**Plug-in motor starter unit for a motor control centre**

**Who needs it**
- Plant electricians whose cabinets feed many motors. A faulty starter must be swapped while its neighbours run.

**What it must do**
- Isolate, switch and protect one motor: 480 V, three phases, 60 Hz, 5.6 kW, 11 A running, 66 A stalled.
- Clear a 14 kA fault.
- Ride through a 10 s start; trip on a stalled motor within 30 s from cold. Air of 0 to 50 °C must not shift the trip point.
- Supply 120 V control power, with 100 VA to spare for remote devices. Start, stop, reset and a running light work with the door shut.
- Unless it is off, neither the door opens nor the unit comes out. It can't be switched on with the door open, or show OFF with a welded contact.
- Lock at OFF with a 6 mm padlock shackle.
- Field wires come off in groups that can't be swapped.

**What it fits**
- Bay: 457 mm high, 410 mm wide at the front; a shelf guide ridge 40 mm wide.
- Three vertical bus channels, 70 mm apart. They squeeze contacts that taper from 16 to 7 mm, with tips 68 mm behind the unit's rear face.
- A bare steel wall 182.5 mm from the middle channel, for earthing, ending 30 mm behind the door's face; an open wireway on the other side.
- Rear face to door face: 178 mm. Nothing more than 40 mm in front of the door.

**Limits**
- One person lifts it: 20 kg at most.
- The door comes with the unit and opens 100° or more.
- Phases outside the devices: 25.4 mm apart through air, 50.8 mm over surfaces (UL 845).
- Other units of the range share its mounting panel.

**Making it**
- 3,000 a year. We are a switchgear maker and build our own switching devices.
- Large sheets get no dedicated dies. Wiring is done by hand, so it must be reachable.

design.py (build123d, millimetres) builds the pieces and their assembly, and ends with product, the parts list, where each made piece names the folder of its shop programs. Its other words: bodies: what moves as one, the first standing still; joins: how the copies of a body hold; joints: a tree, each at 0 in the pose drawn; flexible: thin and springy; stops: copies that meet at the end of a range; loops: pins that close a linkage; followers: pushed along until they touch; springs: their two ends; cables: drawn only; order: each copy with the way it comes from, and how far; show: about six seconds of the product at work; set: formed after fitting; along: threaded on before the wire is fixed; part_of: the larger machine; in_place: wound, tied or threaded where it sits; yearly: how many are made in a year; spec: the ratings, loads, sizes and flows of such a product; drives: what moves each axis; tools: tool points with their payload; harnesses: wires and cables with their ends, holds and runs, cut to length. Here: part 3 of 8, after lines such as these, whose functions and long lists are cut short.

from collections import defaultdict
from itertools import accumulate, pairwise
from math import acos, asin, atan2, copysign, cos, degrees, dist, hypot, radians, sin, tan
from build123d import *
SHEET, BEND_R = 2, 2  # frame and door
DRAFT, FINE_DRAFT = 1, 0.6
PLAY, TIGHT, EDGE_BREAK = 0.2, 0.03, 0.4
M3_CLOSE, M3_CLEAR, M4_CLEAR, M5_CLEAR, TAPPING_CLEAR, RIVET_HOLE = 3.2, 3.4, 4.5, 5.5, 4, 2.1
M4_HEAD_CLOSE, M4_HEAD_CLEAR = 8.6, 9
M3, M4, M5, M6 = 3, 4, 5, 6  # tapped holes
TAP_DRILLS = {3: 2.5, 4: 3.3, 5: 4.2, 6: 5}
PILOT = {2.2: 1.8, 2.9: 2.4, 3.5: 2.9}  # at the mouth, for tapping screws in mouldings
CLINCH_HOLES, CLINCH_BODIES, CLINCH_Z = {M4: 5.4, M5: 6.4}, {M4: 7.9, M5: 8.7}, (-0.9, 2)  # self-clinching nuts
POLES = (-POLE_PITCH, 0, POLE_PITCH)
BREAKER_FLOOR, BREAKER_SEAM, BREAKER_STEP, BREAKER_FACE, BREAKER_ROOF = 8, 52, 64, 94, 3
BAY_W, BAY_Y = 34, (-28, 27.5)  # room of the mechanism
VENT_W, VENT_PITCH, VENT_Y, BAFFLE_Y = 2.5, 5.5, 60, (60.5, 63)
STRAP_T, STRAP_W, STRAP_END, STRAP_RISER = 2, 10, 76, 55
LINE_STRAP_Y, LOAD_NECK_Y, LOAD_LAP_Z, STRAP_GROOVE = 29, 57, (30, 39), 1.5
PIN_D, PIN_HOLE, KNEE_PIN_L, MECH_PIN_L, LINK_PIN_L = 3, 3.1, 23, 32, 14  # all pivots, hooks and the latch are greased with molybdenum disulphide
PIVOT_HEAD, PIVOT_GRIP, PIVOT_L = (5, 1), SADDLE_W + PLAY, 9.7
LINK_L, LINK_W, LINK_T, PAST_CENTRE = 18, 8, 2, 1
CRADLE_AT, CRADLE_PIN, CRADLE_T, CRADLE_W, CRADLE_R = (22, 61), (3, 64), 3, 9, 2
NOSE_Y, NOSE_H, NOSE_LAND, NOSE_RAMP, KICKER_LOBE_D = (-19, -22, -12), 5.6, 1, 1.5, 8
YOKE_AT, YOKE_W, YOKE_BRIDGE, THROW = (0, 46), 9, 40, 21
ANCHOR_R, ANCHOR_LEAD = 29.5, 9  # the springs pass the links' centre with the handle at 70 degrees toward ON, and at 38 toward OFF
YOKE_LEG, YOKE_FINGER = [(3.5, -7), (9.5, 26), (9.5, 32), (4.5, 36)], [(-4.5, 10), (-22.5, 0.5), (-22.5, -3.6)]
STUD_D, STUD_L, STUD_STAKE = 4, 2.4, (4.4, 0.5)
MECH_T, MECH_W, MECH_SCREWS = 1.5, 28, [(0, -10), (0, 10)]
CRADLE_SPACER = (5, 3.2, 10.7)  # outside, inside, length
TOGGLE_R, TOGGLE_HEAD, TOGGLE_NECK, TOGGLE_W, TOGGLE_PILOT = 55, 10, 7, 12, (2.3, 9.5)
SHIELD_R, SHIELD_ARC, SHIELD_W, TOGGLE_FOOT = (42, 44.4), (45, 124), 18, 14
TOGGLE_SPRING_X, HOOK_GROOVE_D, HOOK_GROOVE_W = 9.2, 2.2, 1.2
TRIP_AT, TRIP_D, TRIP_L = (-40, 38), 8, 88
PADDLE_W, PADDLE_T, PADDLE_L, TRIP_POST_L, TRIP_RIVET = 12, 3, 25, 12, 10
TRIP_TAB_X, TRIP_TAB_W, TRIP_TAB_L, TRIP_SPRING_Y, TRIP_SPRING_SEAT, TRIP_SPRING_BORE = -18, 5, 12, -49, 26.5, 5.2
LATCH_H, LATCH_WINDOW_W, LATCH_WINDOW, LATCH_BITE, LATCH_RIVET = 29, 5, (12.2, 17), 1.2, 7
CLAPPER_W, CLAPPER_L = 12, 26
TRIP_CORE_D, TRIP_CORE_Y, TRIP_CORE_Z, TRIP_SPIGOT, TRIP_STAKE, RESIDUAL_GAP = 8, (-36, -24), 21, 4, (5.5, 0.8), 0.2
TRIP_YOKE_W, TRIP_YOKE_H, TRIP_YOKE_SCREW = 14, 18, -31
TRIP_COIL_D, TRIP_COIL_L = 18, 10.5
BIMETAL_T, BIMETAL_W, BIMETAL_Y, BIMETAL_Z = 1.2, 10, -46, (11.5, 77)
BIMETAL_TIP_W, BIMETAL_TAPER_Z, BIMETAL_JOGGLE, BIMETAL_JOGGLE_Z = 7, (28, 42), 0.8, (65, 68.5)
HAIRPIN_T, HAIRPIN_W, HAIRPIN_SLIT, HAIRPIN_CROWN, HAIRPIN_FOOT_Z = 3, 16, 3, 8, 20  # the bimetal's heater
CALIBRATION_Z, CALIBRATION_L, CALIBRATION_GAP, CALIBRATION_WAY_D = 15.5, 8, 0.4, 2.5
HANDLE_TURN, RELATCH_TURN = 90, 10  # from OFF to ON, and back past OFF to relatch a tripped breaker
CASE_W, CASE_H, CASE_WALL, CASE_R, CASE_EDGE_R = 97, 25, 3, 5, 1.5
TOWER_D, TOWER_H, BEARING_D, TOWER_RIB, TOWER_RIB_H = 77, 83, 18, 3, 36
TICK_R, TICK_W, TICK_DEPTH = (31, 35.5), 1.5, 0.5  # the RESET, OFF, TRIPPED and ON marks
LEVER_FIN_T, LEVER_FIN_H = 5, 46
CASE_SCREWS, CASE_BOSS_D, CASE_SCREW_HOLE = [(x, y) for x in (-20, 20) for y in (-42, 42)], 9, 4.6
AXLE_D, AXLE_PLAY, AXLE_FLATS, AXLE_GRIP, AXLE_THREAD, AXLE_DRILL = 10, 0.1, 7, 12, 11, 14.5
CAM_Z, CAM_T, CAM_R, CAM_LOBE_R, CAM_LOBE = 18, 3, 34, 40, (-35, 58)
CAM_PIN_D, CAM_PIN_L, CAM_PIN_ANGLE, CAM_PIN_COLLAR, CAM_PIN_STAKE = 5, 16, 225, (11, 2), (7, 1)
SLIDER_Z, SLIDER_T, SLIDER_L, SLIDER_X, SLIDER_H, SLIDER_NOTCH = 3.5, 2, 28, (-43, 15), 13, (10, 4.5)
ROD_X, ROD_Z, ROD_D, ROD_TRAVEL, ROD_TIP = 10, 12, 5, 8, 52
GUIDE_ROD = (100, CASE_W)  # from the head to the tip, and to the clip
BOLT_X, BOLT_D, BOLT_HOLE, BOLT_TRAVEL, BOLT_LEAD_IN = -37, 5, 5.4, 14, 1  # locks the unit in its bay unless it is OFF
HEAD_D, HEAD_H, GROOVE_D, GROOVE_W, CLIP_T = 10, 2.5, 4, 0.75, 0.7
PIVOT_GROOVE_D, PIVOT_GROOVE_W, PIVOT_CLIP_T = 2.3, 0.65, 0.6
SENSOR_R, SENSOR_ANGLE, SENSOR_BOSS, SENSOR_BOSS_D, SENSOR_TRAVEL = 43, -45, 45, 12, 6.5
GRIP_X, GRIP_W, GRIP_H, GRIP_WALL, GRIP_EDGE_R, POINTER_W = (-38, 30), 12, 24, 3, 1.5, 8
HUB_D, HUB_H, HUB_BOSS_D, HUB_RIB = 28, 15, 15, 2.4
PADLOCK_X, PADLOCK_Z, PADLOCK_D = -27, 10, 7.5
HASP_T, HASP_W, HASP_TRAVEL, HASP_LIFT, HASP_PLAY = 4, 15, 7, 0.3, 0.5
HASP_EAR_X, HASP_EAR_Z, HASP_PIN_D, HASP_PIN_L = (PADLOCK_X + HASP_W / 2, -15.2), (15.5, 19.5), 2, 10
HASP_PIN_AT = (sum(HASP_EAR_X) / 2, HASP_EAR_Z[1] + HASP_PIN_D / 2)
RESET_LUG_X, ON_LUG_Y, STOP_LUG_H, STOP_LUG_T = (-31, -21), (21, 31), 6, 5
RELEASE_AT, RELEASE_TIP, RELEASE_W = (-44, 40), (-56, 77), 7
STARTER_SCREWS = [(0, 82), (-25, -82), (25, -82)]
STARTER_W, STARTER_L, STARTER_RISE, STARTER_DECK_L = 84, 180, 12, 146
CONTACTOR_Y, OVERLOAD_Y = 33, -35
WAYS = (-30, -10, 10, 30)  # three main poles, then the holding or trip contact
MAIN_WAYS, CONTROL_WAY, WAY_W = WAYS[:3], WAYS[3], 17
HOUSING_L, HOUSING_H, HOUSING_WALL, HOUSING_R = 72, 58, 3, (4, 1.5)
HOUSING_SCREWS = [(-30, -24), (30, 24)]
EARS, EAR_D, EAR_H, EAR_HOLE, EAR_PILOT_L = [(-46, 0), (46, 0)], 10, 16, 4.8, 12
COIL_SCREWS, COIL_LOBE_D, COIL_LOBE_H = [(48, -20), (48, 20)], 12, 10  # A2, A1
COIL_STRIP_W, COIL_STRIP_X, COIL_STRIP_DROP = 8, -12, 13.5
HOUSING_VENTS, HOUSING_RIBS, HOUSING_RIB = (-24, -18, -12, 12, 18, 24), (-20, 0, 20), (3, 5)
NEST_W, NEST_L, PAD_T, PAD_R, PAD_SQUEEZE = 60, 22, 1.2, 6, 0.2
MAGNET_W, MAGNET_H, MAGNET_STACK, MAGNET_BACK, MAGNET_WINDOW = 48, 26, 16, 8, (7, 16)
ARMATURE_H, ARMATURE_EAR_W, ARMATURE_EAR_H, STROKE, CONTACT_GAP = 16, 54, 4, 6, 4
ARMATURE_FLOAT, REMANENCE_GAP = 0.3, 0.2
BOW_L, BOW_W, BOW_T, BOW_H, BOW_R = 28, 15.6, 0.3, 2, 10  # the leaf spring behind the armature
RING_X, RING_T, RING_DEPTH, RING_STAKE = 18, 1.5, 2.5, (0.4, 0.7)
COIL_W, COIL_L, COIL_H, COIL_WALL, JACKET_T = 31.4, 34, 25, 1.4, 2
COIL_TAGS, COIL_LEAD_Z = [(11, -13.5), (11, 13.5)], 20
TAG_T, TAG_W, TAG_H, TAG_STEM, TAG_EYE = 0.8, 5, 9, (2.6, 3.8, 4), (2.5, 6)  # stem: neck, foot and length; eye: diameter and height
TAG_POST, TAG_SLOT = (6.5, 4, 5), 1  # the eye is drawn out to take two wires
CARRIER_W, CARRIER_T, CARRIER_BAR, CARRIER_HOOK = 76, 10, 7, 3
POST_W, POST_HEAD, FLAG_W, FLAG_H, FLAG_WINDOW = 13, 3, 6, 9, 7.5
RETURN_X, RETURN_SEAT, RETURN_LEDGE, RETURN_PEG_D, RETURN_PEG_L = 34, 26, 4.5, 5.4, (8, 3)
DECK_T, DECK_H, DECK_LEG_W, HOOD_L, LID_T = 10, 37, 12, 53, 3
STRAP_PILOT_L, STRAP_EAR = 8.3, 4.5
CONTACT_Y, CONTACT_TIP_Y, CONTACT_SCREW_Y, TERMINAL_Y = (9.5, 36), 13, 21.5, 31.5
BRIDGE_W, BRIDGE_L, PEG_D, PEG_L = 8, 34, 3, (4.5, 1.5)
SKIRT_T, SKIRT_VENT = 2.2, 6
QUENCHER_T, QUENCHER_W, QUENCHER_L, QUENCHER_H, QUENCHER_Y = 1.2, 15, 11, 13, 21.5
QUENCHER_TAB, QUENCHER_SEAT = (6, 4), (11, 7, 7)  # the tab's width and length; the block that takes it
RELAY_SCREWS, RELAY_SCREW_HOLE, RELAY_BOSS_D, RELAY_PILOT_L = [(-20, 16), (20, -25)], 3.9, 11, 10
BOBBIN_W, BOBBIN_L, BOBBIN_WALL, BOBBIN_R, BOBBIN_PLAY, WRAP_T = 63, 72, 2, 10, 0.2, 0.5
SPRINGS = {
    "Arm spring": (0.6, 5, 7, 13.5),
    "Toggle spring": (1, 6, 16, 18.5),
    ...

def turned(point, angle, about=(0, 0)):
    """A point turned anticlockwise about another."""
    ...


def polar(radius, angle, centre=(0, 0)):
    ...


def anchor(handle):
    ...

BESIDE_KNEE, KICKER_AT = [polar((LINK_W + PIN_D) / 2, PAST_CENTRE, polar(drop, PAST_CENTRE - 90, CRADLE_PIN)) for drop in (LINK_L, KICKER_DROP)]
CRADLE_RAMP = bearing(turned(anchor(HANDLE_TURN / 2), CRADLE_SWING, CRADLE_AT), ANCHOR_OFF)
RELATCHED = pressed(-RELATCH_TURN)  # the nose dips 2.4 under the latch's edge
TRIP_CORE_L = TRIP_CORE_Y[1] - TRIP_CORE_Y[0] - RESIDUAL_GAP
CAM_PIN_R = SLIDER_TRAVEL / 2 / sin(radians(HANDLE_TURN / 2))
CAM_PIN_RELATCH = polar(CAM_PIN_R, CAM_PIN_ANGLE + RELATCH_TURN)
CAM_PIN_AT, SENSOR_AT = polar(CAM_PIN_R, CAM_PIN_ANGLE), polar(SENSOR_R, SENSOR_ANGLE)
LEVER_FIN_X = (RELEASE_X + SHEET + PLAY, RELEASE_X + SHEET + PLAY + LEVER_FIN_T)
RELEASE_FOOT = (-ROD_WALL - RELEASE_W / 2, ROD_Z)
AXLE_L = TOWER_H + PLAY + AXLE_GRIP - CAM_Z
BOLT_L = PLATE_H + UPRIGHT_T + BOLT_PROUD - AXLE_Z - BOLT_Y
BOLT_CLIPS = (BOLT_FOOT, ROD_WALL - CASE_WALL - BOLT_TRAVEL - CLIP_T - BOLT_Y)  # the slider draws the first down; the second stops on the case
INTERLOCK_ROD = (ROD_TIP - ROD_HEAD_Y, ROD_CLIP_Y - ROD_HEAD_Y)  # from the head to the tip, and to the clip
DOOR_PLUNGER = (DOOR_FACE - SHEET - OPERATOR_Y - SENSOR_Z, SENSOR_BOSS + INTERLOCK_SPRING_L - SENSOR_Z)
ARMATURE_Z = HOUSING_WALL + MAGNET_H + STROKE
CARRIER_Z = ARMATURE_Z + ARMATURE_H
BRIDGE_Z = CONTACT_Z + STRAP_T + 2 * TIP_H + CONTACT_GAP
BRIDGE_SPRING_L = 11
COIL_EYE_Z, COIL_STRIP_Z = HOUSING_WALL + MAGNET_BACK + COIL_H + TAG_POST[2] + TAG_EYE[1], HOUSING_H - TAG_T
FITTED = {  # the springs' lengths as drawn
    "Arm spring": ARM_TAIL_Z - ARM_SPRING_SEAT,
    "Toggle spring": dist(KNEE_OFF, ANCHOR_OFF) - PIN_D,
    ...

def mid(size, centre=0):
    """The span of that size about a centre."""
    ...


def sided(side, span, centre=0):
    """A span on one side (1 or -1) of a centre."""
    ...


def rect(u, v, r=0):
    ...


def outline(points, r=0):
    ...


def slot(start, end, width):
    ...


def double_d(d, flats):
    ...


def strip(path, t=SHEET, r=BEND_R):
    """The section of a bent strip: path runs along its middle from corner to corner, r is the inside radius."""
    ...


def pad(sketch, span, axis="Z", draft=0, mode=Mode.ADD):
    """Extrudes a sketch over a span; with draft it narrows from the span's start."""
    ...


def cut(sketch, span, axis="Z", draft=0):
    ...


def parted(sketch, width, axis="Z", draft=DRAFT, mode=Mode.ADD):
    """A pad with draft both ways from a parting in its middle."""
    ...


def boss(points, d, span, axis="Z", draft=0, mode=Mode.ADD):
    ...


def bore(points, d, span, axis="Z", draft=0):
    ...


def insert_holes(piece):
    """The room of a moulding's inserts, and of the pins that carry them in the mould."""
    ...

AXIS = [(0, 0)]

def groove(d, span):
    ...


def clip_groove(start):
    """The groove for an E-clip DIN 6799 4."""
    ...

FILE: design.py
def make_cradle(stock=0):
    """In the breaker's Y and Z. Tripped, its ramp stops the yoke's pin halfway; moved past OFF, the pin presses the nose back under the latch."""
    face, catch = TRIP_AT[0] + MECH_T, TRIP_AT[1] + LATCH_WINDOW[1]
    end, (low, high) = CRADLE_AT[0] + CRADLE_W / 2, mid(CRADLE_W, CRADLE_AT[1])
    furthest = turned(anchor(-RELATCH_TURN), RELATCHED["cradle"], CRADLE_AT)
    crest = polar(CRADLE_R, CRADLE_RAMP, polar(PIN_HOLE / 2, CRADLE_RAMP + 90, furthest))
    foot = polar((high - crest[1]) / sin(radians(CRADLE_RAMP)), CRADLE_RAMP, crest)
    nose = [(face + NOSE_RAMP, catch), (face + NOSE_LAND, catch + stock)] * bool(stock) + [(face - LATCH_BITE, catch + stock)]
    nose += [(face - LATCH_BITE, catch - NOSE_LAND), (face, catch - NOSE_LAND - NOSE_RAMP), (face, catch - NOSE_H)]
    shape = [(end, low), (end, high), foot, crest, (NOSE_Y[0], catch), *nose, (NOSE_Y[1], catch - NOSE_H), (NOSE_Y[2], low)]
    with BuildPart() as cradle:
        pad(outline(shape), mid(CRADLE_T))
        fillet(cradle.edges().filter_by(Axis.Z).filter_by_position(Axis.X, NOSE_Y[1] - 1, end + 1), CRADLE_R)
        boss([KICKER_AT], KICKER_LOBE_D, mid(CRADLE_T))
        bore([CRADLE_AT, CRADLE_PIN], PIN_HOLE, mid(CRADLE_T))
        bore([KICKER_AT], PIN_D - TIGHT, mid(CRADLE_T))
    return cradle.part


def make_cradle_spacer():
    """One at each side keeps the cradle's nose in line with the latch's window."""
    return tube(*CRADLE_SPACER)


def make_toggle_link():
    ends = [(0, 0), (LINK_L, 0)]
    with BuildPart() as link:
        pad(slot(*ends, LINK_W), mid(LINK_T))
        bore(ends[:1], PIN_D - TIGHT, mid(LINK_T))
        bore(ends[1:], PIN_HOLE, mid(LINK_T))
    return link.part


def spring_pin(length):
    """The toggle springs' hooks lie in its two grooves. Its origin is in its middle."""
    with BuildPart() as pin:
        boss(AXIS, PIN_D, mid(length))
        chamfer(pin.edges().filter_by(GeomType.CIRCLE), EDGE_BREAK)
        for z in mid(2 * TOGGLE_SPRING_X):
            groove(HOOK_GROOVE_D, mid(HOOK_GROOVE_W, z))
    return pin.part


def make_pivot_pin():
    """z = 0 is under its head. A clip holds it with end play, so that nothing squeezes what turns on it."""
    with BuildPart() as pin:
        boss(AXIS, PIVOT_HEAD[0], (-PIVOT_HEAD[1], 0))
        boss(AXIS, PIN_D, (0, PIVOT_L))
        chamfer(pin.edges().sort_by(Axis.Z)[-1], EDGE_BREAK)
        groove(PIVOT_GROOVE_D, mid(PIVOT_GROOVE_W, PIVOT_GRIP + PIVOT_CLIP_T / 2))
    return pin.part


def make_knee_pin():
    return spring_pin(KNEE_PIN_L)


def make_anchor_pin():
    return spring_pin(MECH_PIN_L)


def make_handle_yoke():
    """Should a contact weld, its fingers land on the crossbar's posts, and the handle stops short of OFF with door and unit still bolted."""
    leg, bridge, half = (MECH_W + MECH_T) / 2 + PLAY, YOKE_BRIDGE + MECH_T / 2, YOKE_W / 2
    with BuildPart() as yoke:
        pad(strip([(-leg, -YOKE_W), (-leg, bridge), (leg, bridge), (leg, -YOKE_W)], MECH_T, MECH_T), mid(2 * ANCHOR_R), "Y")
        pad(outline([*YOKE_FINGER, *YOKE_LEG, (half, TOGGLE_R), (-half, TOGGLE_R)], CRADLE_R), mid(BAY_W), "X", mode=Mode.INTERSECT)
        bore(AXIS, STUD_D + AXLE_PLAY, mid(BAY_W), "X")
        bore([polar(ANCHOR_R, 90 - ANCHOR_LEAD)], PIN_D - TIGHT, mid(BAY_W), "X")
        bore(AXIS, M3_CLOSE, mid(MECH_T, bridge))
    return yoke.part


def staked_stud(d, length, spigot, sheet, stake, staked):
    """Its shoulder is z = 0; the spigot is upset behind the sheet."""
    head, high = stake
    with BuildPart() as stud:
        boss(AXIS, d, (0, length))
        boss(AXIS, spigot, (-sheet, 0))
        if staked:
            boss(AXIS, head, (-sheet, -sheet - high))
        else:
            boss(AXIS, spigot, (-sheet, -sheet - high * (head / spigot) ** 2))
    return stud.part


def make_yoke_stud(staked=True):
    """One in each cheek: the knee swings through between them."""
    return staked_stud(STUD_D, STUD_L, PIN_D, MECH_T, STUD_STAKE, staked)


def make_breaker_toggle(drilled=True):
    """Its origin is the yoke's pivot; the shield closes the cover's slot."""
    seat = YOKE_BRIDGE + MECH_T
    with BuildSketch() as shield:
        Circle(SHIELD_R[1])
        Circle(SHIELD_R[0], mode=Mode.SUBTRACT)
        add(outline([(0, 0), *[polar(2 * SHIELD_R[1], angle) for angle in SHIELD_ARC]]), mode=Mode.INTERSECT)
    with BuildPart() as toggle:
        parted(shield.sketch, SHIELD_W)
        parted(rect(mid(TOGGLE_FOOT), (YOKE_BRIDGE, SHIELD_R[0] + 1)), TOGGLE_W)
        parted(rect(mid(TOGGLE_NECK), (SHIELD_R[0], TOGGLE_R)), TOGGLE_W)
        for side in (1, -1):
            boss([(0, TOGGLE_R)], TOGGLE_HEAD, (0, side * TOGGLE_W / 2), draft=DRAFT)
        parted(rect(mid(YOKE_W + PLAY), (YOKE_BRIDGE - 1, seat)), SHIELD_W, draft=-FINE_DRAFT, mode=Mode.SUBTRACT)  # sits astride the yoke
        if drilled:
            bore(AXIS, TOGGLE_PILOT[0], (seat, seat + TOGGLE_PILOT[1]), "Y")
    return toggle.part


def make_trip_bar():
    """Its origin is on its axis; the steel plates lie on y = 0."""
    back = (0, -PADDLE_T)
    with BuildPart() as bar:
        boss(AXIS, TRIP_D, mid(TRIP_L), "X")
        for side in (1, -1):
            boss(AXIS, TRIP_D, (side * TRIP_L / 2, side * (TRIP_L + 1) / 2), "X", draft=80)
        for x in POLES:
            pad(rect(mid(PADDLE_W, x), (-PADDLE_L, TRIP_POST_L if x == 0 else 0)), back, "Y", DRAFT)
        pad(rect(mid(TRIP_TAB_W, TRIP_TAB_X), mid(PADDLE_T + PLAY)), (0, -TRIP_TAB_L), "Y", FINE_DRAFT)  # for the return spring
        bore([*[(x, -TRIP_RIVET) for x in POLES], (0, LATCH_RIVET)], RIVET_HOLE, back, "Y")
    return bar.part


def make_trip_latch(stock=0):
    """The cradle's nose bears on the upper edge of its window; tripped, the latch's top leans on the nose's heel."""
    with BuildPart() as latch:
        pad(rect(mid(PADDLE_W), (TRIP_D / 2, LATCH_H), 1), (0, MECH_T))
        cut(rect(mid(LATCH_WINDOW_W), (LATCH_WINDOW[0], LATCH_WINDOW[1] - stock), 0.5), (0, MECH_T))
        bore([(0, LATCH_RIVET)], RIVET_HOLE, (0, MECH_T))
    return latch.part


def make_trip_armature():
    with BuildPart() as armature:
        pad(rect(mid(CLAPPER_W), (-CLAPPER_L, -TRIP_D / 2), 1), (0, MECH_T))
        bore([(0, -TRIP_RIVET)], RIVET_HOLE, (0, MECH_T))
    return armature.part


def make_trip_yoke():
    """Its origin is on the floor, under the face that carries the core."""
    half, foot = SHEET / 2, TRIP_CORE_Y[0] + 1 - TRIP_CORE_Y[1]
    with BuildPart() as yoke:
        pad(strip([(foot, half), (half, half), (half, TRIP_YOKE_H)]), mid(TRIP_YOKE_W), "X")
        bore([(0, TRIP_CORE_Z - BREAKER_FLOOR)], TRIP_SPIGOT, (0, SHEET), "Y")
        bore([(0, TRIP_YOKE_SCREW - TRIP_CORE_Y[1])], M3, (0, SHEET))
    return yoke.part


def make_trip_core(staked=True):
    return staked_stud(TRIP_CORE_D, TRIP_CORE_L, TRIP_SPIGOT, SHEET, TRIP_STAKE, staked)


def tube(outside, inside, length):
    with BuildPart() as ring:
        boss(AXIS, outside, (0, length))
        bore(AXIS, inside, (0, length))
    return ring.part


def make_trip_coil():
    return tube(TRIP_COIL_D, TRIP_CORE_D + 0.1, TRIP_COIL_L)


def make_breaker_heater():
    """In the pole's X and Z. A hairpin of 19.5 mm2 and 5.2 milliohms, from the trip coil's end on its long leg to the load strap on its short one.
    It alone carries the current: the 0.6e6 A2s of a 14 kA fault warm it by 450 K."""
    top, through = BIMETAL_Z[1], (0, HAIRPIN_T)
    with BuildPart() as heater:
        pad(rect(mid(HAIRPIN_W), (HAIRPIN_FOOT_Z, top), 1), through)
        cut(rect((-HAIRPIN_W, 0), (0, LOAD_LAP_Z[0])), through)
        cut(slot((0, 0), (0, top - HAIRPIN_CROWN - HAIRPIN_SLIT / 2), HAIRPIN_SLIT), through)
    return heater.part


def make_breaker_bimetal():
    """TB 20110 (DIN 1715). It hangs from the heater's crown, joggled clear of the legs. The calibration screw, in a nut at its tip and origin,
    moves 0.046 a kelvin and pushes the trip bar's paddle 22.5 from the axis: 3 N and 82 C unlatch the breaker. In air of 40 C that takes
    120% of its rating, or a minute at the stalled motor's 66 A."""
    (tip, top), (narrow, wide), (low, high) = [[z - CALIBRATION_Z for z in span] for span in (BIMETAL_Z, BIMETAL_TAPER_Z, BIMETAL_JOGGLE_Z)]
    half, root = BIMETAL_T / 2, BIMETAL_T / 2 + BIMETAL_JOGGLE
    with BuildPart() as bimetal:
        pad(strip([(tip, half), (low, half), (high, root), (top, root)], BIMETAL_T, 2 * BIMETAL_T), mid(BIMETAL_W), "X")
        for inner, outer in zip(mid(BIMETAL_TIP_W), mid(BIMETAL_W)):
            cut(outline([(inner, tip), (inner, narrow), (outer, wide), (outer, tip)]), (0, BIMETAL_T))
        bore(AXIS, M3_CLEAR, (0, BIMETAL_T))
    return bimetal.part


def coil_spring(name):
    wire, outside, _, _ = SPRINGS[name]
    return tube(outside, outside - 2 * wire, FITTED[name])


def make_arm_spring():
    return coil_spring("Arm spring")


def make_toggle_spring():
    return coil_spring("Toggle spring")


def make_trip_spring():
    return coil_spring("Trip spring")


# Rotary operator


def hasp_way(end):
    """The hasp's section with its play, from its outer edge to that X."""
    return rect((PADLOCK_X - HASP_W / 2 - HASP_PLAY, end + HASP_PLAY), mid(HASP_T + 2 * HASP_PLAY), 0.6)


def make_operator_case(drilled=True):
    roof, face, foot = CASE_H - CASE_WALL, TOWER_H - CASE_WALL, CAM_Z + CAM_T + PLAY
    floor = TOWER_H + PLAY + HASP_LIFT - HASP_TRAVEL
    with BuildPart() as case:
        pad(rect(mid(CASE_W), mid(CASE_W), CASE_R), (0, CASE_H), draft=FINE_DRAFT)
        fillet(case.edges().group_by(Axis.Z)[-1], CASE_EDGE_R)
        boss(AXIS, TOWER_D, (CASE_H, TOWER_H), draft=FINE_DRAFT)
        fillet(case.edges().sort_by(Axis.Z)[-1], CASE_EDGE_R)
        boss([SENSOR_AT], SENSOR_BOSS_D, (CASE_H, SENSOR_BOSS), draft=DRAFT)
        pad(rect(LEVER_FIN_X, (-CASE_W / 2 + 0.4, -TOWER_D / 2 + 2)), (roof, LEVER_FIN_H), draft=FINE_DRAFT)  # carries the release lever
        cut(rect(mid(CASE_W - 2 * CASE_WALL), mid(CASE_W - 2 * CASE_WALL), CASE_R - CASE_WALL), (0, roof), draft=FINE_DRAFT)
        bore(AXIS, TOWER_D - 2 * CASE_WALL, (roof, face), draft=FINE_DRAFT)
        boss(AXIS, BEARING_D, (face, foot), draft=FINE_DRAFT)
        for sizes in ((TOWER_D - 1.5 * CASE_WALL, TOWER_RIB), (TOWER_RIB, TOWER_D - 1.5 * CASE_WALL)):  # ribs steady the bearing
            pad(rect(*map(mid, sizes)), (face, face - TOWER_RIB_H), draft=FINE_DRAFT)
        boss(CASE_SCREWS, CASE_BOSS_D, (roof, 0), draft=FINE_DRAFT)
        pad(rect((CASE_WALL / 2 - TOWER_D / 2, HASP_EAR_X[0] + CASE_WALL), mid(HASP_T + 2 * (HASP_PLAY + CASE_WALL)), 1), (face, floor - CASE_WALL), draft=DRAFT)
        cut(hasp_way(HASP_EAR_X[0]), (TOWER_H, floor), draft=DRAFT)  # takes the hasp, at OFF alone
        pad(Rot(0, 0, RELATCH_TURN) * rect(RESET_LUG_X, (-GRIP_W / 2 - STOP_LUG_T, -GRIP_W / 2), 1), (TOWER_H, TOWER_H + STOP_LUG_H), draft=DRAFT)
        pad(rect((GRIP_W / 2, GRIP_W / 2 + STOP_LUG_T), ON_LUG_Y, 1), (TOWER_H, TOWER_H + STOP_LUG_H), draft=DRAFT)
        for angle in (RELATCH_TURN, 0, -HANDLE_TURN / 2, -HANDLE_TURN):
            cut(slot(*[polar(radius, angle) for radius in TICK_R], TICK_W), (TOWER_H, TOWER_H - TICK_DEPTH))
        bore(AXIS, AXLE_D - 0.5, (TOWER_H, foot), draft=FINE_DRAFT)
        bore(CASE_SCREWS, CASE_SCREW_HOLE, (0, CASE_H), draft=FINE_DRAFT)
        if drilled:
            bore(AXIS, AXLE_D, (foot, TOWER_H))
            bore([SENSOR_AT], ROD_D + PLAY, (roof, SENSOR_BOSS))
            bore([(x, ROD_Z) for x in mid(2 * ROD_X)], ROD_D + PLAY, mid(CASE_W), "Y")
            bore([(BOLT_X, ROD_Z)], BOLT_HOLE, (0, CASE_W / 2), "Y")
            bore([RELEASE_AT], PIN_HOLE, LEVER_FIN_X, "X")
    return case.part


def make_handle():
    (tail, nose), half, hub = GRIP_X, GRIP_W / 2, HUB_D / 2
    pointer = [(hub, -half), (nose, -POINTER_W / 2), (nose, POINTER_W / 2), (hub, half)]
    plan, cored = [[(end, -half), *pointer, (end, half)] for end in (tail, HASP_EAR_X[1])]
    with BuildSketch() as crest:  # it falls from the grip to the pointer
        with BuildLine():
            Polyline((nose, GRIP_H / 4), (nose, 0), (tail, 0), (tail, GRIP_H), (-hub, GRIP_H))
            TangentArc((-hub, GRIP_H), (nose, GRIP_H / 4), tangent=(1, 0))
        make_face()
    with BuildSketch() as inside:
        add(outline(cored))
        offset(amount=-GRIP_WALL, kind=Kind.INTERSECTION)
        fillet(inside.vertices(), GRIP_WALL / 3)
    with BuildPart() as hollow:
        pad(inside.sketch, (0, GRIP_H), draft=DRAFT)
        pad(Pos(0, -GRIP_WALL) * crest.sketch, mid(HUB_D), "Y", mode=Mode.INTERSECT)
        boss(AXIS, HUB_D - 2 * GRIP_WALL, (0, HUB_H - GRIP_WALL), draft=DRAFT)
        bore(AXIS, HUB_BOSS_D, (GRIP_H, 0), draft=FINE_DRAFT)
        cut(rect(mid(HUB_RIB), mid(HUB_D)), (HUB_H, 0), draft=DRAFT)
        fillet(hollow.edges().filter_by(lambda edge: edge.bounding_box().max.Z > 1), GRIP_WALL / 4)
    with BuildPart() as skirt:
        boss(AXIS, HUB_D, (0, HUB_H), draft=DRAFT)
        fillet(skirt.edges().sort_by(Axis.Z)[-1], GRIP_EDGE_R)
    with BuildPart() as handle:
        pad(outline(plan, 2), (0, GRIP_H + 1), draft=DRAFT)
        pad(crest.sketch, mid(HUB_D), "Y", mode=Mode.INTERSECT)
        fillet(handle.edges().filter_by(lambda edge: edge.bounding_box().min.Z > 1 and abs(edge.center().X + hub) > 0.1), GRIP_EDGE_R)
        add(skirt.part)
        add(hollow.part, mode=Mode.SUBTRACT)
        cut(double_d(AXLE_D + PLAY, AXLE_FLATS + PLAY + AXLE_PLAY), (0, AXLE_GRIP), draft=FINE_DRAFT)
        bore(AXIS, M4_CLEAR, (HUB_H, AXLE_GRIP), draft=DRAFT)
        bore(AXIS, M4_HEAD_CLOSE, (GRIP_H, HUB_H), draft=FINE_DRAFT)
        cut(hasp_way(HASP_EAR_X[0]), (GRIP_H, 0), draft=FINE_DRAFT)
        cut(hasp_way(HASP_EAR_X[1]), (GRIP_H, GRIP_WALL), draft=FINE_DRAFT)  # the spring's well
        bore([(PADLOCK_X, PADLOCK_Z)], PADLOCK_D, mid(GRIP_W), "Y")
        bore([HASP_PIN_AT], HASP_PIN_D, mid(GRIP_W), "Y")
    return handle.part


def make_padlock_hasp():
    """In the handle's X and Z. Only at OFF can it be pushed in, its foot into the tower's pocket; its hole then lines up with the grip's,
    and a shackle or cable of 3 to 7 keeps it there."""
    through = mid(HASP_T)
    with BuildPart() as hasp:
        pad(rect(mid(HASP_W, PADLOCK_X), (HASP_LIFT, GRIP_H + HASP_TRAVEL + 1), 1), through)
        pad(rect((PADLOCK_X, HASP_EAR_X[1]), HASP_EAR_Z, EDGE_BREAK), through)  # between the spring and the stop pin
        bore([(PADLOCK_X, PADLOCK_Z + HASP_TRAVEL)], PADLOCK_D, through)
    return hasp.part


def make_hasp_spring():
    return coil_spring("Hasp spring")


def make_handle_axle():
    with BuildPart() as axle:
        boss(AXIS, AXLE_D - AXLE_PLAY, (0, AXLE_L))
        chamfer(axle.edges().filter_by(GeomType.CIRCLE), EDGE_BREAK)
        for side in (1, -1):
            for span in ((0, CAM_T), (AXLE_L - AXLE_GRIP, AXLE_L)):
                cut(rect(sided(side, (AXLE_FLATS / 2, AXLE_D)), mid(AXLE_D)), span)
        for end, way in ((0, 1), (AXLE_L, -1)):
            bore(AXIS, M4, (end, end + way * AXLE_THREAD))
            bore(AXIS, TAP_DRILLS[M4], (end, end + way * AXLE_DRILL))
    return axle.part


def make_operator_cam():
    """From RESET to 10 degrees past OFF, where the rod has bolted the door, the door plunger's head can rise before the lobe and bar ON."""
    first, last = CAM_LOBE
    with BuildPart() as cam:
        with BuildSketch():
            Circle(CAM_LOBE_R)
            add(outline([(0, 0), *[polar(2 * CAM_LOBE_R, angle) for angle in (first, (first + last) / 2, last)]]), mode=Mode.INTERSECT)
            Circle(CAM_R)
        extrude(amount=CAM_T)
        cut(slot(*[polar(radius, first) for radius in (CAM_LOBE_R, SENSOR_R)], HEAD_D + 1), (0, CAM_T))
        bore([CAM_PIN_AT], CAM_PIN_D + AXLE_PLAY, (0, CAM_T))
        cut(double_d(AXLE_D, AXLE_FLATS + AXLE_PLAY), (0, CAM_T))
    return cam.part


def make_cam_pin(staked=True):
    """Its collar lies on the cam, and takes the slider's moment."""
    with BuildPart() as pin:
        add(staked_stud(CAM_PIN_D, CAM_PIN_L, CAM_PIN_D, CAM_T, CAM_PIN_STAKE, staked))
        boss(AXIS, CAM_PIN_COLLAR[0], (0, CAM_PIN_COLLAR[1]))
    return pin.part


def make_operator_slider():
    half, end, through = SLIDER_T / 2, (SLIDER_L - SLIDER_T) / 2, (0, SLIDER_T)
    with BuildPart() as slider:
        pad(strip([(-end, SLIDER_H), (-end, half), (end, half), (end, SLIDER_H)], SLIDER_T, SLIDER_T), SLIDER_X, "X")
        cut(rect(mid(TOGGLE_W + 2), mid(TOGGLE_HEAD + 0.3), 0.5), through)
        cut(rect(mid(SLIDER_NOTCH[0]), mid(2 * SLIDER_NOTCH[1], SLIDER_H), 1), mid(SLIDER_L), "Y")  # passes the cam's screw
        cut(slot((-CAM_PIN_R - 0.5, 0), (CAM_PIN_RELATCH[0] + 0.5, 0), CAM_PIN_D + 0.3), through)
        bore([(side * ROD_X, ROD_Z - SLIDER_Z) for side in (1, -1)], ROD_D + PLAY, mid(SLIDER_L), "Y")
        bore([(BOLT_X, ROD_Z - SLIDER_Z)], BOLT_HOLE, mid(SLIDER_L), "Y")
    return slider.part


def headed_rod(length, clip):
    with BuildPart() as rod:
        boss(AXIS, HEAD_D, (-HEAD_H, 0))
        chamfer(rod.edges().filter_by(GeomType.CIRCLE), EDGE_BREAK)
        boss(AXIS, ROD_D, (0, length))
        chamfer(rod.edges().sort_by(Axis.Z)[-1], 2 * EDGE_BREAK)
        clip_groove(clip)
    return rod.part


def make_guide_rod():
    return headed_rod(*GUIDE_ROD)


def make_interlock_rod():
    return headed_rod(*INTERLOCK_ROD)


def make_door_plunger():
    return headed_rod(*DOOR_PLUNGER)


def make_interlock_spring():
    return coil_spring("Interlock spring")


def make_shelf_bolt():
    """The slider lifts it through its spring as soon as the handle leaves OFF, into the turned-down edge of the shelf above, which the
    pawls grip too. It stops 3 short of the next unit's floor, is fully out before the contacts close, and starts back only as they part."""
    with BuildPart() as bolt:
        boss(AXIS, BOLT_D, (0, BOLT_L))
        chamfer(bolt.edges().filter_by(GeomType.CIRCLE), BOLT_LEAD_IN)
        for start in BOLT_CLIPS:
            clip_groove(start)
    return bolt.part


def make_bolt_spring():
    return coil_spring("Bolt spring")


def make_release_lever():
    """Its origin is its pivot. Prised up at the tip, its foot draws the interlock rod out of the door's catch."""
    foot, tip = [(y - RELEASE_AT[0], z - RELEASE_AT[1]) for y, z in (RELEASE_FOOT, RELEASE_TIP)]
    heel = (foot[0], foot[1] / 2)
    with BuildPart() as lever:
        boss([foot], RELEASE_W, (0, SHEET))
        for start, end in ((foot, heel), (heel, (0, 0)), ((0, 0), tip)):
            pad(slot(start, end, RELEASE_W - 2), (0, SHEET))
        boss(AXIS, RELEASE_W + 2, (0, SHEET))
        bore(AXIS, PIN_HOLE, (0, SHEET))
    return lever.part


# Starter


def make_starter_plate():
    low, high, riser = SHEET / 2, STARTER_RISE - SHEET / 2, (STARTER_DECK_L - SHEET) / 2
    half = [(riser, high), (riser, low), (STARTER_L / 2, low)]
    with BuildPart() as plate:
        pad(strip([(-y, z) for y, z in half[::-1]] + half), mid(STARTER_W), "X")
        bore(STARTER_SCREWS, M5_CLEAR, (0, SHEET))
        bore([(x, y + CONTACTOR_Y) for x, y in HOUSING_SCREWS], CLINCH_HOLES[M4], mid(SHEET, high))
        bore([(x, y + OVERLOAD_Y) for x, y in RELAY_SCREWS], RELAY_SCREW_HOLE, mid(SHEET, high))
    return plate.part


def ears(span):
    """The lobes at both sides that the contactor's two screws pass."""
    pad(slot(*EARS, EAR_D), span, draft=FINE_DRAFT)


def make_contactor_housing():
    floor, inside, end = HOUSING_WALL, STARTER_W / 2 - HOUSING_WALL, HOUSING_L / 2 - HOUSING_WALL
    nest = floor + MAGNET_BACK - 1
    with BuildPart() as housing:
        pad(rect(mid(STARTER_W), mid(HOUSING_L), HOUSING_R[0]), (HOUSING_H, 0), draft=FINE_DRAFT)
        ears((HOUSING_H, HOUSING_H - EAR_H))
        for x, y in COIL_SCREWS:
            pad(slot((0, y), (x, y), COIL_LOBE_D), (HOUSING_H, HOUSING_H - COIL_LOBE_H), draft=FINE_DRAFT)
        cut(rect(mid(2 * inside), mid(2 * end), HOUSING_R[1]), (HOUSING_H, floor), draft=FINE_DRAFT)
        pad(rect(mid(NEST_W), mid(NEST_L)), (floor, nest), draft=DRAFT)
        for side in (1, -1):  # seats of the return springs; ribs under the deck
            pad(rect(sided(side, (RETURN_X - RETURN_LEDGE, inside + 1)), mid(CARRIER_T)), (floor, RETURN_SEAT), draft=DRAFT)
            boss([(side * RETURN_X, 0)], RETURN_PEG_D, (RETURN_SEAT, RETURN_SEAT + RETURN_PEG_L[0]), draft=DRAFT)
            for x in HOUSING_RIBS:
                pad(rect(mid(HOUSING_RIB[0], x), sided(side, (end - HOUSING_RIB[1], end + 1))), (floor, HOUSING_H), draft=FINE_DRAFT)
        cut(rect(mid(MAGNET_W + 2 * PLAY), mid(MAGNET_STACK + 2 * PLAY)), (nest, floor + PAD_SQUEEZE - PAD_T), draft=FINE_DRAFT)
        for x, y in COIL_SCREWS:  # grooves lead the coil's terminals in under the deck
            cut(slot((inside - 1, y), (x, y), COIL_STRIP_W + 2 * PLAY), (HOUSING_H, COIL_STRIP_Z), draft=DRAFT)
        insert_holes("Contactor housing")
        for y in HOUSING_VENTS:
            cut(rect(mid(3 * HOUSING_WALL, -inside), mid(VENT_W, y)), (HOUSING_H, ARMATURE_Z), draft=FINE_DRAFT)
        bore(HOUSING_SCREWS, M4_CLEAR, (0, floor), draft=DRAFT)
        bore(EARS, PILOT[3.5], (HOUSING_H, HOUSING_H - EAR_PILOT_L), draft=FINE_DRAFT)
    return housing.part


def make_magnet_pad():
    """Takes the armature's blow, so that the contacts don't bounce."""
    with BuildPart() as cushion:
        pad(rect(mid(MAGNET_W), mid(MAGNET_STACK), PAD_R), (0, PAD_T))
    return cushion.part


def e_stack(width, height, back, window, stack):
    """An E of laminations in X and Z, standing on its back."""
    pad(rect(mid(width), (0, height)), mid(stack), "Y")
    for side in (1, -1):
        cut(rect(sided(side, window), (back, height)), mid(stack), "Y")


def make_contactor_magnet():
    floor = MAGNET_H - RING_DEPTH
    with BuildPart() as magnet:
        e_stack(MAGNET_W, MAGNET_H, MAGNET_BACK, MAGNET_WINDOW, MAGNET_STACK)
        for side in (1, -1):  # undercut grooves for the shading rings
            cut(rect(sided(side, (RING_X, RING_X + RING_T)), (floor, MAGNET_H)), mid(MAGNET_STACK), "Y")
            cut(rect(sided(side, (RING_X - RING_STAKE[0], RING_X)), (floor, floor + RING_STAKE[1])), mid(MAGNET_STACK), "Y")
    return magnet.part

def make_contactor_armature():
    with BuildPart() as armature:
        e_stack(MAGNET_W, ARMATURE_H, MAGNET_BACK, MAGNET_WINDOW, MAGNET_STACK)
        pad(rect(mid(ARMATURE_EAR_W), (0, ARMATURE_EAR_H)), mid(MAGNET_STACK), "Y")
        cut(rect(mid(2 * MAGNET_WINDOW[1]), (ARMATURE_H - REMANENCE_GAP, ARMATURE_H)), mid(MAGNET_STACK), "Y")  # a short middle leg lets it drop out
    return armature.part


def make_armature_spring():
    """Presses the armature's ears on the carrier's hooks, and lets it seat flat on the magnet. z = 0 is the armature's back."""
    rise = degrees(atan2(BOW_H - BOW_T, BOW_L / 2))
    crown = BOW_R + BOW_T - (BOW_R + BOW_T / 2) / cos(radians(rise))
    with BuildPart() as bow:
        pad(strip([(-BOW_L / 2, BOW_H - BOW_T / 2), (0, crown), (BOW_L / 2, BOW_H - BOW_T / 2)], BOW_T, BOW_R), mid(BOW_W), "Y")
    return bow.part


def make_shading_ring(staked=True):
    """The bar in the magnet's groove is staked down, and spreads into the undercut."""
    pole, (spread, depth) = MAGNET_W / 2 - RING_X - RING_T, RING_STAKE
    edge = -pole / 2 - RING_T
    with BuildPart() as ring:
        pad(rect(mid(pole + 2 * RING_T), mid(MAGNET_STACK + 2 * RING_T + PLAY), 1), (0, RING_T))
        cut(rect(mid(pole), mid(MAGNET_STACK + PLAY)), (0, RING_T))
        if staked:
            cut(rect((edge, edge + spread), mid(MAGNET_STACK)), (RING_T - depth, RING_T))
            pad(rect((edge - spread, edge), mid(MAGNET_STACK)), (0, depth))
    return ring.part


def tag_places(tags, height):
    return [Pos(x, y, height + TAG_POST[2]) * Rot(90, 0, 0) for x, y in tags]


def bobbin(leg, stack, width, length, height, wall, corner, flanges, tags):
    """A coil former round a core's middle leg, parted across Y, with flanges at these heights and a post for each tag."""
    taper = 2 * height * tan(radians(FINE_DRAFT))
    bore_w, bore_l = leg + 2 * BOBBIN_PLAY + taper / 2, stack + 2 * BOBBIN_PLAY + taper / 2
    with BuildPart() as former:
        parted(rect(mid(leg + 2 * wall + 1), (PLAY, height - PLAY)), stack + 2 * wall + 1, "Y", FINE_DRAFT)
        fillet(former.edges().filter_by(Axis.Z).filter_by(lambda edge: abs(edge.center().Y) > wall), wall)
        for z in flanges:
            parted(rect(mid(width), mid(wall, z)), length, "Y", FINE_DRAFT)
        roots = former.edges().filter_by_position(Axis.X, *mid(leg + 3 * wall)).filter_by_position(Axis.Y, *mid(stack + 3 * wall))
        fillet(roots.filter_by(Axis.Z, reverse=True).filter_by_position(Axis.Z, wall / 2, height - wall / 2), wall / 4)
        pad(rect(mid(width), mid(length), corner), (0, height), mode=Mode.INTERSECT)
        for end in (0, height):
            cut(rect(mid(bore_w), mid(bore_l)), (end, height / 2), draft=FINE_DRAFT)
        for x, y in tags:
            pad(rect(mid(TAG_POST[0], x), mid(TAG_POST[1], y), 1), (flanges[-1], height + TAG_POST[2]), draft=DRAFT)
        with Locations(*tag_places(tags, height)):
            add(make_coil_tag(), mode=Mode.SUBTRACT)
    return former.part


def winding_outline(leg, width, length, wall, cover):
    """It leaves room for a cover of that thickness within the bobbin's flanges."""
    return rect(mid(width - 2 * cover), mid(length - 2 * cover), (width - leg - 1) / 2 - wall - cover)


def winding(leg, stack, width, length, height, wall, cover):
    with BuildPart() as coil:
        pad(winding_outline(leg, width, length, wall, cover), (0, height))
        cut(rect(mid(leg + 2 * wall + 1), mid(stack + 2 * wall + 1), wall), (0, height))
        fillet([edge for face in coil.faces().filter_by(Plane.XY) for edge in face.inner_wires()[0].edges()], wall / 4)
    return coil.part


def make_coil_bobbin():
    flanges = (COIL_WALL / 2, COIL_H - COIL_WALL / 2)
    return bobbin(2 * MAGNET_WINDOW[0], MAGNET_STACK, COIL_W, COIL_L, COIL_H, COIL_WALL, COIL_WALL, flanges, COIL_TAGS)


def make_coil_tag():
    """Its dovetail is moulded into a bobbin's post; the winding's lead-out is soldered round its neck, and the wires in its eye."""
    neck, foot, length = TAG_STEM
    with BuildPart() as tag:
        pad(rect(mid(TAG_W), (0, TAG_H), 0.5), mid(TAG_T))
        pad(outline([(-neck / 2, 0), (-foot / 2, -length), (foot / 2, -length), (neck / 2, 0)]), mid(TAG_T))
        fillet(tag.edges().filter_by(Axis.Z).group_by(Axis.Y)[0], 0.5)
        cut(slot(*[(0, y) for y in mid(TAG_SLOT, TAG_EYE[1])], TAG_EYE[0]), mid(TAG_T))
    return tag.part


def make_coil_terminal():
    """Its origin is on its screw; a wire from the coil's tag is soldered in its eye."""
    half = TAG_T / 2
    with BuildPart() as terminal:
        pad(strip([(0, half), (COIL_STRIP_X, half), (COIL_STRIP_X, -COIL_STRIP_DROP)], TAG_T, TAG_T), mid(COIL_STRIP_W), "Y")
        boss(AXIS, COIL_STRIP_W, (0, TAG_T))
        bore(AXIS, M4_CLEAR, (0, TAG_T))
        bore([(0, COIL_EYE_Z - COIL_STRIP_Z)], TAG_EYE[0], mid(TAG_T, COIL_STRIP_X), "X")
    return terminal.part


def make_contactor_coil():
    return winding(2 * MAGNET_WINDOW[0], MAGNET_STACK, COIL_W, COIL_L, COIL_H - 2 * COIL_WALL, COIL_WALL, JACKET_T)


def make_coil_jacket():
    """Resin that is cast round the winding, flush with the bobbin's flanges."""
    span = (0, COIL_H - 2 * COIL_WALL)
    with BuildPart() as jacket:
        pad(rect(mid(COIL_W), mid(COIL_L), COIL_WALL), span)
        cut(winding_outline(2 * MAGNET_WINDOW[0], COIL_W, COIL_L, COIL_WALL, JACKET_T), span)
        for x, y in COIL_TAGS:  # ways for the lead-outs
            bore([(x / 2, COIL_LEAD_Z - COIL_WALL)], JACKET_T, (0, copysign(COIL_L, y)), "Y")
    return jacket.part


def make_contact_carrier():
    """z = 0 lies on the armature's back, which is pushed into its T-slot."""
    sill = BRIDGE_Z - CARRIER_Z
    lintel = sill + STRAP_T + BRIDGE_SPRING_L
    jamb, hook = (BRIDGE_W / 2 + PLAY, POST_W / 2), (ARMATURE_EAR_W + PLAY) / 2
    with BuildPart() as carrier:
        parted(rect(mid(CARRIER_W), (0, CARRIER_BAR)), CARRIER_T, "Y", FINE_DRAFT)
        for width, depth in ((2 * hook, ARMATURE_FLOAT), (BOW_L + 2 * PLAY, BOW_H)):
            parted(rect(mid(width), (-1, depth)), CARRIER_T, "Y", -FINE_DRAFT, Mode.SUBTRACT)
        for side in (1, -1):
            corner = [(hook, 1), (hook, -ARMATURE_EAR_H), (MAGNET_W / 2 + PLAY, -ARMATURE_EAR_H),
                      (MAGNET_W / 2 + PLAY, -ARMATURE_EAR_H - CARRIER_HOOK), (hook + CARRIER_HOOK, -ARMATURE_EAR_H - CARRIER_HOOK), (hook + CARRIER_HOOK, 1)]
            parted(outline([(side * x, z) for x, z in corner]), CARRIER_T, "Y", FINE_DRAFT)
        boss([(-RETURN_X, 0), (RETURN_X, 0)], RETURN_PEG_D, (1, -RETURN_PEG_L[1]))
        for x in WAYS:  # a post with a window for each bridge
            for span in ((CARRIER_BAR - 1, sill), (lintel, lintel + POST_HEAD)):
                parted(rect(mid(POST_W, x), span), CARRIER_T, "Y", FINE_DRAFT)
            for side in (1, -1):
                parted(rect(sided(side, jamb, x), (CARRIER_BAR - 1, lintel + POST_HEAD)), CARRIER_T, "Y", FINE_DRAFT)
        for span in ((sill - 1, sill + PEG_L[0]), (lintel - PEG_L[1], lintel + 1)):
            boss([(x, 0) for x in WAYS], PEG_D, span)
        flag = rect(mid(FLAG_W, CONTROL_WAY), (lintel + 1, lintel + POST_HEAD + FLAG_H))
        parted(flag, FLAG_W, "Y", FINE_DRAFT)  # stands out of the cover while the contacts are open
    return carrier.part


def make_contact_deck():
    """z = 0 lies on the housing."""
    coil_top = HOUSING_WALL + MAGNET_BACK + COIL_H - HOUSING_H
    with BuildPart() as deck:
        pad(rect(mid(STARTER_W), mid(HOUSING_L), 2), (0, DECK_H), draft=FINE_DRAFT)
        ears((0, DECK_H))
        for x in WAYS:
            cut(rect(mid(WAY_W, x), mid(HOUSING_L + 2)), (DECK_H, DECK_T), draft=FINE_DRAFT)
            cut(rect(mid(POST_W + 0.7, x), mid(CARRIER_T + 3 * PLAY)), (DECK_T, 0), draft=FINE_DRAFT)
            for side in (1, -1):  # ribs keep the fixed contacts straight, and the arc quenchers up
                for end in (1, -1):
                    pad(rect(sided(side, ((STRAP_W + PLAY) / 2, WAY_W / 2 + 1), x), sided(end, (CONTACT_TIP_Y, CONTACT_SCREW_Y + 2))),
                        (DECK_T, DECK_H - QUENCHER_SEAT[2] - QUENCHER_H - PLAY), draft=DRAFT)
        for side in (1, -1):  # legs hold coil and magnet down, and guide the armature
            pad(rect(mid(DECK_LEG_W), sided(side, (MAGNET_STACK / 2 + PLAY, COIL_L / 2 - 2))), (0, coil_top), draft=FINE_DRAFT)
            bore([(x, side * CONTACT_SCREW_Y) for x in WAYS], PILOT[2.9], (DECK_T, DECK_T - STRAP_PILOT_L), draft=FINE_DRAFT)
        insert_holes("Contact deck")
        bore(EARS, EAR_HOLE, (0, DECK_H), draft=FINE_DRAFT)
    return deck.part


def make_arc_cover():
    (seat_w, seat_l, seat_h), (tab_w, tab_l) = QUENCHER_SEAT, QUENCHER_TAB
    with BuildPart() as cover:
        pad(rect(mid(STARTER_W - 1), mid(HOOD_L), 1), (0, LID_T), draft=FINE_DRAFT)
        ears((0, LID_T))
        for x in WAYS:  # skirts close the arc chambers, but for a vent over each contact
            for side in (1, -1):
                pad(rect(mid(WAY_W - 3 * PLAY, x), sided(side, (HOOD_L / 2 - SKIRT_T, HOOD_L / 2))), (0, DECK_T + SKIRT_VENT - DECK_H), draft=FINE_DRAFT)
        for x in MAIN_WAYS:
            for y in mid(2 * QUENCHER_Y):
                pad(rect(mid(seat_w, x), mid(seat_l, y)), (0, -seat_h), draft=DRAFT)
                cut(rect(mid(tab_w, x), mid(QUENCHER_T, y)), (-seat_h, tab_l - seat_h), draft=FINE_DRAFT)
        cut(rect(mid(FLAG_WINDOW, CONTROL_WAY), mid(FLAG_WINDOW), 0.5), (0, LID_T), draft=DRAFT)
        bore(EARS, TAPPING_CLEAR, (0, LID_T), draft=DRAFT)
    return cover.part


def make_arc_quencher():
    """A steel horseshoe round a main contact, which draws the arc off the tips and cools it. Its origin is at the root of its tab."""
    leg, (tab_w, tab_l) = (QUENCHER_W - QUENCHER_T) / 2, QUENCHER_TAB
    with BuildPart() as quencher:
        pad(strip([(-leg, -QUENCHER_L), (-leg, 0), (leg, 0), (leg, -QUENCHER_L)], QUENCHER_T, QUENCHER_T), (-QUENCHER_H, 0))
        pad(rect(mid(tab_w), (-1, tab_l - PLAY), 0.6), mid(QUENCHER_T), "Y")
    return quencher.part


def flat_strap(width, span, holes):
    with BuildPart() as strap:
        pad(rect(mid(width), span, 1), (0, STRAP_T))
        for y, d in holes:
            bore([(0, y)], d, (0, STRAP_T))
    return strap.part


def make_fixed_contact():
    return flat_strap(STRAP_W, CONTACT_Y, [(CONTACT_SCREW_Y, M3_CLOSE), (TERMINAL_Y, M4_CLEAR)])


def make_contact_bridge():
    return flat_strap(BRIDGE_W, mid(BRIDGE_L), [(0, PEG_D + PLAY)])


def make_bridge_spring():
    return coil_spring("Bridge spring")


def make_return_spring():
    return coil_spring("Return spring")
